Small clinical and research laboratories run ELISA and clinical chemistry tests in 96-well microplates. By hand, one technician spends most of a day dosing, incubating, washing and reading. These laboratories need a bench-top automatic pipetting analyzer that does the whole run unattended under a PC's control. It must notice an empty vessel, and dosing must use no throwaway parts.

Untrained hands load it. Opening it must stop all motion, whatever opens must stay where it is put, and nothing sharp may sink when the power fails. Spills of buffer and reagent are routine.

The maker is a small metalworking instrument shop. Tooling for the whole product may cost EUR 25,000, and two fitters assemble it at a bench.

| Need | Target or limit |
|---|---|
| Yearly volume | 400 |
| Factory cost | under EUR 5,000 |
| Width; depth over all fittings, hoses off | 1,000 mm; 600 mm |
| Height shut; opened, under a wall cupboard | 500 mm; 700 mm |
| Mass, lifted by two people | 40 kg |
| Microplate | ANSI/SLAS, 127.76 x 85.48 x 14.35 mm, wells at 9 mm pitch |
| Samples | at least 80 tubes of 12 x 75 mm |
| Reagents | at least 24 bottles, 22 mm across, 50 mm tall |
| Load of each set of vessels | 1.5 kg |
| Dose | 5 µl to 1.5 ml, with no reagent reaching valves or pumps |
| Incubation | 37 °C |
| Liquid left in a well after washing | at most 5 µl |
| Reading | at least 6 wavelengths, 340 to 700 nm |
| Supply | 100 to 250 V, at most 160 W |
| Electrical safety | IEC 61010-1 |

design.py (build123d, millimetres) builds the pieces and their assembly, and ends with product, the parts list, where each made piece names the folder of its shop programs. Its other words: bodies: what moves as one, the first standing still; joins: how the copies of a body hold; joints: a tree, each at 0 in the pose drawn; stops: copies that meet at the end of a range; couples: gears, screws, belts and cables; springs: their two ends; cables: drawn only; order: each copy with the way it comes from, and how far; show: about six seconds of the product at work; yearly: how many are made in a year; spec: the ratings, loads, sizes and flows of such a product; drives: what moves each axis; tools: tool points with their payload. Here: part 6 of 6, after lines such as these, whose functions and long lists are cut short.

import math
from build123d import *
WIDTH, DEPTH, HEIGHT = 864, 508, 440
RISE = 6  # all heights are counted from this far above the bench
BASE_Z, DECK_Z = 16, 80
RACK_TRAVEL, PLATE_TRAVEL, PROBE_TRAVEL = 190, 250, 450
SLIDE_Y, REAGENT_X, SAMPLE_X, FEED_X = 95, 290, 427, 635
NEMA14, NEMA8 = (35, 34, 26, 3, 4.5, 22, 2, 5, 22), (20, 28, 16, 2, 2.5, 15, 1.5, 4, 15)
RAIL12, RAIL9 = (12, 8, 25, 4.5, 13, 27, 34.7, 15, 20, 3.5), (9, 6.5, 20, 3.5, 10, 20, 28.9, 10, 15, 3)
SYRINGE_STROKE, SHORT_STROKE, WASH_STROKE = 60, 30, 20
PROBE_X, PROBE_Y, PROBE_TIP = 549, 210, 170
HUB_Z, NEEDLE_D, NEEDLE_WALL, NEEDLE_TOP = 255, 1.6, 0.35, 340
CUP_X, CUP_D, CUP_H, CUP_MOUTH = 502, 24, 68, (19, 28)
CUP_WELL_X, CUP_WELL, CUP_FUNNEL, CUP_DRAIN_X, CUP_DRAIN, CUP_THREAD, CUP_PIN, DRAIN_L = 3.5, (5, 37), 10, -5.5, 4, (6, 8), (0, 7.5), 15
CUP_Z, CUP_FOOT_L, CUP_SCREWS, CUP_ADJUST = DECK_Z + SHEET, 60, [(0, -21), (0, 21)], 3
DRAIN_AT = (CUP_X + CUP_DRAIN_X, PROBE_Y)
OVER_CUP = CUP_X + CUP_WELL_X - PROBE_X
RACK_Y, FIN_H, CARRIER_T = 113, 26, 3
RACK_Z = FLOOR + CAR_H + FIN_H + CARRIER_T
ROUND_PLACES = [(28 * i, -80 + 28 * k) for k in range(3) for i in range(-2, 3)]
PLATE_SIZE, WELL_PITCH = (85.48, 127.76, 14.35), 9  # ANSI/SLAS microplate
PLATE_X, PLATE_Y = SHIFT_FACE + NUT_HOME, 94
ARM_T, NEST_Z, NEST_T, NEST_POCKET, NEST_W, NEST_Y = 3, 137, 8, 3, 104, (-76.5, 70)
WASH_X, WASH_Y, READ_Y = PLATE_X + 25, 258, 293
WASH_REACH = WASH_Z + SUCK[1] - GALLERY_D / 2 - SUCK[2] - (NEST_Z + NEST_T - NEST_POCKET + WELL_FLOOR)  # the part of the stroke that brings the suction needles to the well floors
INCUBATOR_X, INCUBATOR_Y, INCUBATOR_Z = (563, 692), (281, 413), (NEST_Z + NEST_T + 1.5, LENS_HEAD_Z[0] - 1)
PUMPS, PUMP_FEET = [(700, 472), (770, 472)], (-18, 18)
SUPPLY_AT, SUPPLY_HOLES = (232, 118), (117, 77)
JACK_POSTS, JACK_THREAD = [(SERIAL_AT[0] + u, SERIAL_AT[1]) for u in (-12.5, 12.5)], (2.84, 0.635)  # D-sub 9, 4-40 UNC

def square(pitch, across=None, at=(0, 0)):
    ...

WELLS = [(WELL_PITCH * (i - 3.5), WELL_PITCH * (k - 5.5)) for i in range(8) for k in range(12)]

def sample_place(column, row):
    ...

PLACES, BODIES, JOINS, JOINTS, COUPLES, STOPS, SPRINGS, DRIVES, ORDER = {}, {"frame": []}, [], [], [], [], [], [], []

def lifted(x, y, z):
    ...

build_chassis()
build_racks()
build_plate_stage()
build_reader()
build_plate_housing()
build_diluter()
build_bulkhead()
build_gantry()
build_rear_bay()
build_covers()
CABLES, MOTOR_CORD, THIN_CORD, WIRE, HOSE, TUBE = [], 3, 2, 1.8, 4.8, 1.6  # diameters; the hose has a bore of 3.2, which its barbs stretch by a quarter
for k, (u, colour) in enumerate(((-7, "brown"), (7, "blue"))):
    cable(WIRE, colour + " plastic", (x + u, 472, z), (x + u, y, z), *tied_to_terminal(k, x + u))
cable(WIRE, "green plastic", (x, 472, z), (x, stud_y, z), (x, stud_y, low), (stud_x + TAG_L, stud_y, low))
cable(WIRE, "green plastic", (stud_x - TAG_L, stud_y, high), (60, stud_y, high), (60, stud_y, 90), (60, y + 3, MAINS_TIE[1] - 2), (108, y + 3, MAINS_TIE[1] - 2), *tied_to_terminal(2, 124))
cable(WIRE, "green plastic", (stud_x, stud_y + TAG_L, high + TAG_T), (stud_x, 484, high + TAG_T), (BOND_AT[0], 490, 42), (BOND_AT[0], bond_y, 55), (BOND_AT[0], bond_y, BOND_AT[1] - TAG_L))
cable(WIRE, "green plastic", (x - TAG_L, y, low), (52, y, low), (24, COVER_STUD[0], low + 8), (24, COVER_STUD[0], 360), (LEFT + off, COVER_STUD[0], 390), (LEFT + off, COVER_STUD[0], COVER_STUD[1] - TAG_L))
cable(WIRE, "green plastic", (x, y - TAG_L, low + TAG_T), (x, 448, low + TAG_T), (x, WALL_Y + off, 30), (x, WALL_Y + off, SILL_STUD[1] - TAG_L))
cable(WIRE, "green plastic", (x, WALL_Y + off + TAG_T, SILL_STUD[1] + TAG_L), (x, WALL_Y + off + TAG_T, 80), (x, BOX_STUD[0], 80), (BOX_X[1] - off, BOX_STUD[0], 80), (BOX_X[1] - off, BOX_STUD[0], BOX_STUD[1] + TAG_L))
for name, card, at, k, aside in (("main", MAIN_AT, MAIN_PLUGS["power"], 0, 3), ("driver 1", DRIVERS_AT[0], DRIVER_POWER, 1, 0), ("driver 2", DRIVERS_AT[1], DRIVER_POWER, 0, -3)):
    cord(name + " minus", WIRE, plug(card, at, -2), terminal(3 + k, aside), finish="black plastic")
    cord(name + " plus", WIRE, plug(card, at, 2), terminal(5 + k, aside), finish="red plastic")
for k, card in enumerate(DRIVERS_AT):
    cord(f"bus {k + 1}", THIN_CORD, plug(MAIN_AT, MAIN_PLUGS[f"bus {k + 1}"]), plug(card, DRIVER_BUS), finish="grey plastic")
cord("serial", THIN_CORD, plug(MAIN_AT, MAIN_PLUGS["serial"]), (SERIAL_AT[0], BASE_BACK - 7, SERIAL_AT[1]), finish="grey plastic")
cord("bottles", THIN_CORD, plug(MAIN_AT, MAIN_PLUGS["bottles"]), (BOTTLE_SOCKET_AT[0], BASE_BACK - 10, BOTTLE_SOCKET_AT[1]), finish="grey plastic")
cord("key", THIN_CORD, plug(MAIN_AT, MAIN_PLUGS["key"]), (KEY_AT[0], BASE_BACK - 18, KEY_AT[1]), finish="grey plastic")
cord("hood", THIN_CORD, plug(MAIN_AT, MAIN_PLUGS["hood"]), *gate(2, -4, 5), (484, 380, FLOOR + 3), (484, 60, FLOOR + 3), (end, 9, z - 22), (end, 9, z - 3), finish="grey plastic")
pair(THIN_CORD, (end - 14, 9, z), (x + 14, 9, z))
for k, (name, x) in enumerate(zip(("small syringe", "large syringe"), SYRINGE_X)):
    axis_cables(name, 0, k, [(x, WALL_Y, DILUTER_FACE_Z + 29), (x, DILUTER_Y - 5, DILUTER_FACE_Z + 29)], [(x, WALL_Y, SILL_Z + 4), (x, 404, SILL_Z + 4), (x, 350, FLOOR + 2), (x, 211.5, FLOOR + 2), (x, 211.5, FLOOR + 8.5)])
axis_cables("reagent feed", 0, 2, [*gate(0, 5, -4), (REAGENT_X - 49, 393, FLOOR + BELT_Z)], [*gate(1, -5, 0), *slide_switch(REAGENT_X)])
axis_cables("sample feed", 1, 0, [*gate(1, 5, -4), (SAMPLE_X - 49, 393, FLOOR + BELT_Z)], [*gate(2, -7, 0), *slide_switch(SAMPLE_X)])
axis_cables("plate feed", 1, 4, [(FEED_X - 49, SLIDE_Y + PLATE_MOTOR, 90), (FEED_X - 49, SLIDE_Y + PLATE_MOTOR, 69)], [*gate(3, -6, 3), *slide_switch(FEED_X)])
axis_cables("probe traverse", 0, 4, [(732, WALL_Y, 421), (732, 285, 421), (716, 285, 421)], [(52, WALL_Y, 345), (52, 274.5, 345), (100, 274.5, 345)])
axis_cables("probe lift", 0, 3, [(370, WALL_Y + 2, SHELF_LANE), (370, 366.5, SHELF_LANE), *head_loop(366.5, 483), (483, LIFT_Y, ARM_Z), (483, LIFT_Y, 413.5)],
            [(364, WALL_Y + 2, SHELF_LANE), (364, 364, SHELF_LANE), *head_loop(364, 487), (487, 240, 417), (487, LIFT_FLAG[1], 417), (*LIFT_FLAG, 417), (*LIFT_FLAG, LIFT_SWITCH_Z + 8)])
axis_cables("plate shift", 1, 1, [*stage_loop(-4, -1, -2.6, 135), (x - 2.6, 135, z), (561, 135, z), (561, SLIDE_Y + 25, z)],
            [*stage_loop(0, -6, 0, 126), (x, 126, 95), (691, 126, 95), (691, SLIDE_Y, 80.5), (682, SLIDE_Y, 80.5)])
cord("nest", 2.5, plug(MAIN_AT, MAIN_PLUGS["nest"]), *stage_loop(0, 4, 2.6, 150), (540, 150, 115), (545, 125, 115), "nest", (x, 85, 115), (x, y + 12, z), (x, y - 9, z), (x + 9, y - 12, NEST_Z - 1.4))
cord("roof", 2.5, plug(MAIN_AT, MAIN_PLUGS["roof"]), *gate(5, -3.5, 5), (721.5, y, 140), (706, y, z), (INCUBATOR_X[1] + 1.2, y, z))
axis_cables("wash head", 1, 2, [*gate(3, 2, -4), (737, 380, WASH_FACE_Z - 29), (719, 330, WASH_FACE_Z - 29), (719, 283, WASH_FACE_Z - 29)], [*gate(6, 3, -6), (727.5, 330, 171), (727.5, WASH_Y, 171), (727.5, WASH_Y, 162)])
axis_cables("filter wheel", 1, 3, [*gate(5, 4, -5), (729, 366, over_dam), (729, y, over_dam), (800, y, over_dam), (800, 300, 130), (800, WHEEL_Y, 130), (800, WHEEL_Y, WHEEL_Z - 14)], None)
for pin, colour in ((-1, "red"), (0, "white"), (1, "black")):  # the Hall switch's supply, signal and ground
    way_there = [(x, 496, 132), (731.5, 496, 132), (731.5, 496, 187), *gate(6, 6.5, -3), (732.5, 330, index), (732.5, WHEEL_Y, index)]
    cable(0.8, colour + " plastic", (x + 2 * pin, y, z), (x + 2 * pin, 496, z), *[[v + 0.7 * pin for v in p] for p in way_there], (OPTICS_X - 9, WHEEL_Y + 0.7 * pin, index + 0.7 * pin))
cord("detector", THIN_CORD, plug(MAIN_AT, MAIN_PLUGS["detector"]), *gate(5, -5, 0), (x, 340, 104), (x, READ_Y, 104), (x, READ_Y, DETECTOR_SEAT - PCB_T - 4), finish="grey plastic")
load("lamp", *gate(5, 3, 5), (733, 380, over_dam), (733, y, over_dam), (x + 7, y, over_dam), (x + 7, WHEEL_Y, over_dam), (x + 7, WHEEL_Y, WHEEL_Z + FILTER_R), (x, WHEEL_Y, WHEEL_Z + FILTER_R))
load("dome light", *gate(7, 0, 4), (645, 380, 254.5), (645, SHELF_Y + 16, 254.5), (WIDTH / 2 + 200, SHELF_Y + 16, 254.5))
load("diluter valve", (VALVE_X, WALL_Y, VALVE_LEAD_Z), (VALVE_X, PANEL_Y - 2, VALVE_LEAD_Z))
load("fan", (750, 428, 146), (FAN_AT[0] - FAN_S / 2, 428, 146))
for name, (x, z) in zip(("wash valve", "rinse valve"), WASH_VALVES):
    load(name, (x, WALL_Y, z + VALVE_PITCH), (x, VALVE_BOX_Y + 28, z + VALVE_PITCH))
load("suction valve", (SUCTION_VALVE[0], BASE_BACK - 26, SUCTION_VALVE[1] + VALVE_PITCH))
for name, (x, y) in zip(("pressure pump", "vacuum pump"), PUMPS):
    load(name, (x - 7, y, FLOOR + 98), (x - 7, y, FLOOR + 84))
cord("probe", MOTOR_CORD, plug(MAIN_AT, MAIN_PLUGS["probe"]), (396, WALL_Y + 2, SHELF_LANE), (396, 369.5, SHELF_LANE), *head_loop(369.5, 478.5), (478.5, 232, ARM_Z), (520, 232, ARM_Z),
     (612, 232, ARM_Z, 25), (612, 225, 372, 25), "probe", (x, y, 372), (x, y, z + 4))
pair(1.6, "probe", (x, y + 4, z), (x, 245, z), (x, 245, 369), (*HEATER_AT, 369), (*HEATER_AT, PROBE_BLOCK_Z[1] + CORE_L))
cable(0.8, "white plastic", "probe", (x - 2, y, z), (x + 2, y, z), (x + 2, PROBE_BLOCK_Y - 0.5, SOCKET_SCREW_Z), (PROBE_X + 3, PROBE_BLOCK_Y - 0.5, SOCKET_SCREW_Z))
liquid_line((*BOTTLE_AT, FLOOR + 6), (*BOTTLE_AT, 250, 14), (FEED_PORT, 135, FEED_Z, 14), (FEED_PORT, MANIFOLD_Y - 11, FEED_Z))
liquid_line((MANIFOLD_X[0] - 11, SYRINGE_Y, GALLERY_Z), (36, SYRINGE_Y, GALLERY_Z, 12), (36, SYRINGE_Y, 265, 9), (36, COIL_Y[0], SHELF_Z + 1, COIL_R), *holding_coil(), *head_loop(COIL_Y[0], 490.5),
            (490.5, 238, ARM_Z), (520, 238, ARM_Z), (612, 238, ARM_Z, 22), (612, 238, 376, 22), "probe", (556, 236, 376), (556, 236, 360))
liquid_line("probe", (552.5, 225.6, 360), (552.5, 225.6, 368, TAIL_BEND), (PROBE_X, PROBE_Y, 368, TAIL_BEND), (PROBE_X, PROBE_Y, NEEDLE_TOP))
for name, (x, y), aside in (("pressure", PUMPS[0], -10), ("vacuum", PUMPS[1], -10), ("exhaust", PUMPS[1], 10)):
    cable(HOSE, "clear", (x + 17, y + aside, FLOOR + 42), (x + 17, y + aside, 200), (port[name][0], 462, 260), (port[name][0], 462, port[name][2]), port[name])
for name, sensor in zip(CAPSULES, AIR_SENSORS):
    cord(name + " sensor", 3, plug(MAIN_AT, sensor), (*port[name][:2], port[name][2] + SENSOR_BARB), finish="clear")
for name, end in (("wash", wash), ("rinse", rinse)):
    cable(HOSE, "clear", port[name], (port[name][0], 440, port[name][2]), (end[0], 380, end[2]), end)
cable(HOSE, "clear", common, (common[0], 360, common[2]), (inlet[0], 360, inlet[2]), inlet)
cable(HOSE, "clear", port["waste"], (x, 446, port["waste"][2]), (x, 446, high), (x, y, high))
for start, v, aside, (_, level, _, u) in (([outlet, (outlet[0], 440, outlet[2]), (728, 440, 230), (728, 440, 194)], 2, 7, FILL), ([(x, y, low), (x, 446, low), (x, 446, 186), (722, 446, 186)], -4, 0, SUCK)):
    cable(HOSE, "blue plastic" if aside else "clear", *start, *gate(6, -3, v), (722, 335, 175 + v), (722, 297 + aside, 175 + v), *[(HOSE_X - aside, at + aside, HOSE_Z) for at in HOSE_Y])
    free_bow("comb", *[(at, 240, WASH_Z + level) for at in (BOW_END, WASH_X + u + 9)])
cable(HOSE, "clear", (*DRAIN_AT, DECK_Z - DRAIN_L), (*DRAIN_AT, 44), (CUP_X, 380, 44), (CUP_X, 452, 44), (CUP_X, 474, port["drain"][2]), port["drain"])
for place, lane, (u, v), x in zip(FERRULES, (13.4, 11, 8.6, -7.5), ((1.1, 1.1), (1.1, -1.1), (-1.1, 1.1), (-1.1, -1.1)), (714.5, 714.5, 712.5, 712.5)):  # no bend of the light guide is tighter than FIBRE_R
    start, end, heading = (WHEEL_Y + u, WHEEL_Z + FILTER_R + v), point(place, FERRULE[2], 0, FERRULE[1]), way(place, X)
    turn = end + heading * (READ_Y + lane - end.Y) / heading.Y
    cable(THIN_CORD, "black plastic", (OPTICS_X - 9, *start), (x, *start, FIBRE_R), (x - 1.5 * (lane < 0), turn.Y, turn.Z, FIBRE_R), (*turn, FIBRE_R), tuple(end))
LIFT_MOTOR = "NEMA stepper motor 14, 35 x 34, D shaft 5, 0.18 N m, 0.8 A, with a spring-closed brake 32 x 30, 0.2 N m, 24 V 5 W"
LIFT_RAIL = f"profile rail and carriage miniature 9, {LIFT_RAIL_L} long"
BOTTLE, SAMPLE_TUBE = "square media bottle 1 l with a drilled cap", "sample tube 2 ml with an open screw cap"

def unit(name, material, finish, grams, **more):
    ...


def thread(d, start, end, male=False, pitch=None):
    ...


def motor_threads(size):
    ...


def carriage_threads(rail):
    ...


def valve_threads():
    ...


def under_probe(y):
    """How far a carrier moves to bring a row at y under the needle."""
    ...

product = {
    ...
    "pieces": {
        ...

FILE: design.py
        "Selector valve": unit("3/2 isolation solenoid valve with barbs for 3.2 bore hose, 24 V 3 W", "PPS", "black plastic", 100, threads=valve_threads()),
        "Traverse rod": unit("ground shaft 12 f7 x 546", "hardened shaft steel", "ground steel", 484),
        "Traverse belt": unit("timing belt GT2, 6 wide, 1248 long", "rubber", "black rubber", 9, flexible=True),
        "Lift rail carriage": unit(LIFT_RAIL, "hardened steel", "steel", 16, threads=carriage_threads(RAIL9)),
        "Lift rail": unit(LIFT_RAIL, "hardened steel", "ground steel", 53),
        "Grooved pin 4x14": unit("grooved pin ISO 8745 4 x 14", "stainless steel 303", "stainless steel", 1.4),
        "Lift motor": unit(LIFT_MOTOR, "laminated steel", "black paint", 162, threads=motor_threads(NEMA14)),
        "Lift shaft": unit(LIFT_MOTOR, "steel", "ground steel", 8),
        "Lift brake": unit(LIFT_MOTOR, "steel", "black paint", 120),
        "Spring anchor": unit("grooved anchor post for an extension spring, 4 x 14, M3", "stainless steel 303", "stainless steel", 1.8, threads=[thread(3, (0, 0, 0), (0, 0, -6), True)]),
        "O-ring 1.5x1": {"bought": "ORING 1.5x1", "material": "rubber EPDM"},
        "Probe fitting": unit("compression fitting M5 for 1.6 tube, bored through, with a nose", "PEEK", "black plastic", 1, threads=[thread(5, (0, 0, 0), (0, 0, -5), True)]),
        "Probe heater": unit("cartridge heater 24 V 5 W with thermistor and thermal fuse", "stainless steel 304", "stainless steel", 2),
        "Heated coil": unit("tube 1.6 x 1, heat-set coil of 9 turns", "FEP, etched for bonding", "white plastic", 1.5),
        "Lift belt": unit("timing belt GT2, 6 wide, 392 long", "rubber", "black rubber", 2.9, flexible=True),
        "Needle tag": unit("solder tag for M3", "brass", "tin", 0.1),
        "Nut M3": {"bought": "ISO4032 M3"},
        "Pump": unit("diaphragm air pump on rubber mounts, 24 V 8 W, 5 l/min", "PPS", "dark grey plastic", 210, threads=[thread(4, (u, 0, 0), (u, 0, 8)) for u in PUMP_FEET]),
        "Board standoff": {"bought": "STANDOFF M3x8"},
        "Board rest": {"bought": "FOOT 12x6"},
        "Power supply": unit("enclosed power supply 100-250 V to 24 V 150 W, 6.5 A", "aluminium", "aluminium", 480, threads=[thread(3, (u, v, 0), (u, v, 4.5)) for u, v in square(*SUPPLY_HOLES)]),
        "Mains inlet": unit("IEC C14 inlet with two-pole switch and fuse T 4 A, snap-in", "PA66", "black plastic", 28),
        "Bottle port": unit("bulkhead barb M8 for 3.2 bore hose", "PP", "white plastic", 2, threads=[thread(8, (0, 0, 0), (0, 0, -9), True)]),
        "Relief valve": unit("in-line relief valve 0.5 bar, panel neck M8, with a gauge barb", "PP", "white plastic", 7, threads=[thread(8, (0, 0, 0), (0, 0, 8), True)]),
        "Vacuum filter": unit("hydrophobic PTFE filter capsule 0.2 um, panel neck M8, with a gauge barb", "PP", "white plastic", 8, threads=[thread(8, (0, 0, 0), (0, 0, 8), True)]),
        "Sensor socket": unit("round panel socket M12, 5 pins", "brass", "nickel", 10, threads=[thread(12, (0, 0, 0), (0, 0, -12), True, 1)]),
        "Key switch": unit("key switch M12, two poles, 5 V, key free only when off", "zinc", "nickel", 14, threads=[thread(12, (0, 0, 0), (0, 0, -12), True, 1)]),
        "Socket nut": unit("panel nut M12 x 1", "brass", "nickel", 2, threads=[thread(12, (0, 0, 0), (0, 0, 2.5), pitch=1)]),
        "Serial socket": unit("D-sub socket, 9 pins", "steel", "nickel", 8),
        "Jack post": unit("D-sub jack post 4-40 UNC", "brass", "nickel", 0.8, threads=[thread(JACK_THREAD[0], (0, 0, 0), (0, 0, -6), True, JACK_THREAD[1])]),
        "Jack nut": unit("small nut 4-40 UNC", "brass", "nickel", 0.2, threads=[thread(JACK_THREAD[0], (0, 0, 0), (0, 0, 1.6), pitch=JACK_THREAD[1])]),
        "Priming bottle": unit(BOTTLE, "PETG", "clear", 125),
        "Bottle cap": unit(BOTTLE, "HDPE", "white plastic", 15),
        "Shield stud": {"bought": "STUD M3x8", "finish": "#f3f2ee paint"},
        "Shield screw": unit("flat knurled screw DIN 653 M3 x 8", "steel", "blackened steel", 2.6, threads=[thread(3, (0, 0, 0), (0, 0, -8), True)]),
        "Clinch nut M6": {"bought": "CLINCH M6"},
        "Friction washer": unit("friction washer 22 x 6.4 x 1", "vulcanised fibre", "dark red plastic", 0.4),
        "Disc spring": unit("disc spring DIN 2093 A, 12.5 x 6.2 x 0.7, 660 N", "spring steel", "blackened steel", 0.5, flexible=True),
        "Pivot screw": {"bought": "ISO7380 M6x16", "finish": "stainless steel"},
        "Hood magnet": {"bought": "MAGNET 8x5"},
        "Hood bond": unit("bed of elastic polyurethane glazing adhesive for acrylic, 25 x 2", "polyurethane rubber", "white rubber", 50),
        "Bond spacer": {"bought": "FOOT 6x2", "finish": "white rubber"},
        "Tube clip": unit("self-adhesive tube clip", "PA6", "black plastic", 1),
        "Light baffle": unit("self-adhesive closed-cell foam strip, cut to length", "foam", "black rubber", 2),
        "Side screw": {"bought": "ISO10642 M4x16", "finish": "#f3f2ee paint"},
        "Insert M4": {"bought": "INSERT M4x6"},
        "Button screw M3x10": {"bought": "ISO7380 M3x10", "finish": "stainless steel"},
        "Button screw M3x20": {"bought": "ISO7380 M3x20", "finish": "stainless steel"},
        "Button screw M3x30": {"bought": "ISO7380 M3x30", "finish": "stainless steel"},
        "Button screw M3x5": {"bought": "ISO7380 M3x5", "finish": "stainless steel"},
        "Button screw M3x6": {"bought": "ISO7380 M3x6", "finish": "stainless steel"},
        "Button screw M3x8": {"bought": "ISO7380 M3x8", "finish": "stainless steel"},
        "Button screw M4x10": {"bought": "ISO7380 M4x10", "finish": "stainless steel"},
        "Button screw M4x12": {"bought": "ISO7380 M4x12", "finish": "stainless steel"},
        "Button screw M4x16": {"bought": "ISO7380 M4x16", "finish": "stainless steel"},
        "Button screw M4x8": {"bought": "ISO7380 M4x8", "finish": "stainless steel"},
        "Button screw M5x16": {"bought": "ISO7380 M5x16", "finish": "stainless steel"},
        "Cap screw M2x20": {"bought": "ISO4762 M2x20", "finish": "stainless steel"},
        "Cap screw M2x6": {"bought": "ISO4762 M2x6", "finish": "stainless steel"},
        "Cap screw M3x10": {"bought": "ISO4762 M3x10", "finish": "stainless steel"},
        "Cap screw M3x40": {"bought": "ISO4762 M3x40", "finish": "stainless steel"},
        "Cap screw M3x8": {"bought": "ISO4762 M3x8", "finish": "stainless steel"},
        "Cap screw M4x16": {"bought": "ISO4762 M4x16", "finish": "stainless steel"},
        "Cap screw M4x25": {"bought": "ISO4762 M4x25", "finish": "stainless steel"},
        "Countersunk screw M3x12": {"bought": "ISO10642 M3x12", "finish": "stainless steel"},
        "Countersunk screw M3x20": {"bought": "ISO10642 M3x20", "finish": "stainless steel"},
        "Countersunk screw M3x30": {"bought": "ISO10642 M3x30", "finish": "stainless steel"},
        "Countersunk screw M3x8": {"bought": "ISO10642 M3x8", "finish": "stainless steel"},
        "Countersunk screw M4x12": {"bought": "ISO10642 M4x12", "finish": "blackened steel"},
        "Countersunk screw M4x14": {"bought": "ISO10642 M4x14", "finish": "stainless steel"},
        "Pan screw M3x8": {"bought": "ISO7045 M3x8", "finish": "stainless steel"},
        "Pan screw M4x10": {"bought": "ISO7045 M4x10", "finish": "stainless steel"},
        "Pan screw M4x6": {"bought": "ISO7045 M4x6", "finish": "stainless steel"},
        "Set screw M3x10": {"bought": "ISO4026 M3x10", "finish": "stainless steel"},
        "Set screw M3x4": {"bought": "ISO4026 M3x4", "finish": "stainless steel"},
        "Set screw M3x6": {"bought": "ISO4026 M3x6", "finish": "stainless steel"},
        "Set screw M4x6": {"bought": "ISO4026 M4x6", "finish": "stainless steel"},
        "Set screw M4x8": {"bought": "ISO4026 M4x8", "finish": "stainless steel"},
    },
    "bodies": {"frame": [], **{name: held for name, held in BODIES.items() if name != "frame"}},
    "joins": JOINS,
    "joints": sorted(JOINTS, key=lambda j: j["on"] != "frame"),
    "stops": STOPS,
    "couples": COUPLES,
    "springs": SPRINGS,
    "drives": DRIVES,
    "tools": [{"on": "Probe nozzle-1", "at": lifted(PROBE_X, PROBE_Y, PROBE_TIP), "payload_kg": 0.002},
              {"on": "Rack carrier-1", "at": lifted(REAGENT_X, RACK_Y, RACK_Z), "payload_kg": 1.5},
              {"on": "Rack carrier-2", "at": lifted(SAMPLE_X, RACK_Y, RACK_Z), "payload_kg": 1.5},
              {"on": "Nest-1", "at": lifted(PLATE_X, PLATE_Y, NEST_Z + NEST_T), "payload_kg": 0.15}],

    # Rails: mains 100-250 V, 2.9 A at 100 V, through the inlet's switch and T 4 A fuse to the supply, earthed at a stud of the base, with leads to studs of rear panel, bulkhead, syringe box and top cover;
    # 24 V 6.5 A from the supply by a 1 mm2 pair to each board (fuses 5 A and 4 A); 5 V 3 A from each board's own converter for logic and sensors; 6 V 1.7 A from the main board for the lamp.
    # Driver board 1, channels 1 to 5 (TMC2226, 1.2 A rms, channel 4 only 0.6 A, with a six-core cable for motor and brake; otherwise a four-core motor cable and a three-core switch cable each): small syringe, large syringe,
    # reagent feed, probe lift, probe traverse. Driver board 2: sample feed, plate shift, wash head, filter wheel (its switch is the Hall sensor), plate feed.
    # Main board, one MOSFET and a pair of leads each: dome light, diluter valve, lamp, fan, wash valve, selector (rinse) valve, suction valve, pressure pump, vacuum pump. Its other
    # plugs: nest and incubator roof (heater, thermistor), probe (heater, thermistor, level board), detector (with its gain line), both hood switches, key switch, bottle sensors, serial, and a bus to each driver board.
    # Two sensors on the main board, each on a hose, switch the pumps; pressure and vacuum hold while the wash and suction valves are shut. The relief valve limits the pressure.
    # Steps are counted from the home switches, so there are no encoders. The drivers' enable line runs through the hood's first reed switch; the second holds in a relay on each of the three
    # boards, which passes the 24 V to drives, brake, pumps, valves, fan and lamp. Lifting the hood at its handle cuts them all, whatever the program does. The lift's brake opens only with
    # both 24 V and enable line. Only the service key at the back bridges the two switches, with a pole for each. The mains switch cuts everything; the watchdog drops the enable line and all outputs.
    "cables": CABLES,
    "order": ORDER,
    "show": [
        {"move": {"hood": 80, "probe traverse": REAGENT_X - PROBE_X, "reagent feed": under_probe(RACK_Y + ROUND_PLACES[12][1]), "sample feed": under_probe(RACK_Y + sample_place(4, 8)[1])}, "seconds": 0.9},
        {"move": {"probe lift": -72}, "seconds": 0.3},
        {"move": {"large syringe": 4.8}, "seconds": 0.2},
        {"move": {"probe lift": 10}, "seconds": 0.3},
        {"move": {"probe traverse": SAMPLE_X + sample_place(4, 8)[0] - PROBE_X, "plate feed": under_probe(PLATE_Y + WELLS[6][1])}, "seconds": 0.4},
        {"move": {"probe lift": -70}, "seconds": 0.3},
        {"move": {"small syringe": 24}, "seconds": 0.4},
        {"move": {"probe lift": 10}, "seconds": 0.3},
        {"move": {"probe traverse": PLATE_X + WELLS[0][0] - PROBE_X, "reagent feed": 0, "sample feed": 0}, "seconds": 0.5},
        {"move": {"probe lift": -22}, "seconds": 0.2},
        {"move": {"large syringe": 0, "small syringe": 0}, "seconds": 0.3},
        {"move": {"probe lift": 0}, "seconds": 0.2},
        {"move": {"probe traverse": OVER_CUP, "large syringe": 41, "plate feed": PLATE_TRAVEL, "plate shift": sum(INCUBATOR_X) / 2 - PLATE_X}, "seconds": 0.6},
        {"move": {"probe lift": -82}, "seconds": 0.3},
        {"move": {"plate feed": WASH_Y - PLATE_Y - WELLS[6][1], "plate shift": WASH_X - PLATE_X}, "seconds": 0.3},
        {"move": {"wash head": -WASH_REACH}, "seconds": 0.3},
        {"move": {"large syringe": 12, "wash head": -WASH_STROKE, "wash float": WASH_STROKE - WASH_REACH}, "seconds": 0.25},
        {"move": {"large syringe": -17, "wash head": -WASH_REACH, "wash float": 0}, "seconds": 0.25},
        {"move": {"probe lift": 0, "wash head": 0}, "seconds": 0.4},
        {"move": {"plate feed": READ_Y - PLATE_Y - WELLS[6][1], "plate shift": WASH_X - PLATE_X + WELL_PITCH / 2, "filter wheel": 720}, "seconds": 0.5},
        {"move": {"hood": 0, "probe traverse": 0, "large syringe": 0, "plate feed": 0, "plate shift": 0}, "seconds": 0.7},
    ],
    "spec": {"size": [WIDTH, DEPTH, HEIGHT + RISE], "grams": 35000, "volts": 230, "watts": 160, "hot": {"Nest heater-1": 45, "Roof heater-1": 45, "Probe heater-1": 45, "Lamp-1": 250},
             "flows": [{"of": "water", "bar": 2, "in": lifted(PROBE_X, PROBE_Y, NEEDLE_TOP - 1), "out": lifted(PROBE_X, PROBE_Y, PROBE_TIP + 1), "bore": 0.45},
                       {"of": "water", "bar": 0, "in": lifted(CUP_X, PROBE_Y, CUP_Z + CUP_H - 1), "out": lifted(*DRAIN_AT, DECK_Z - DRAIN_L + 1), "bore": 2.4}]},
}
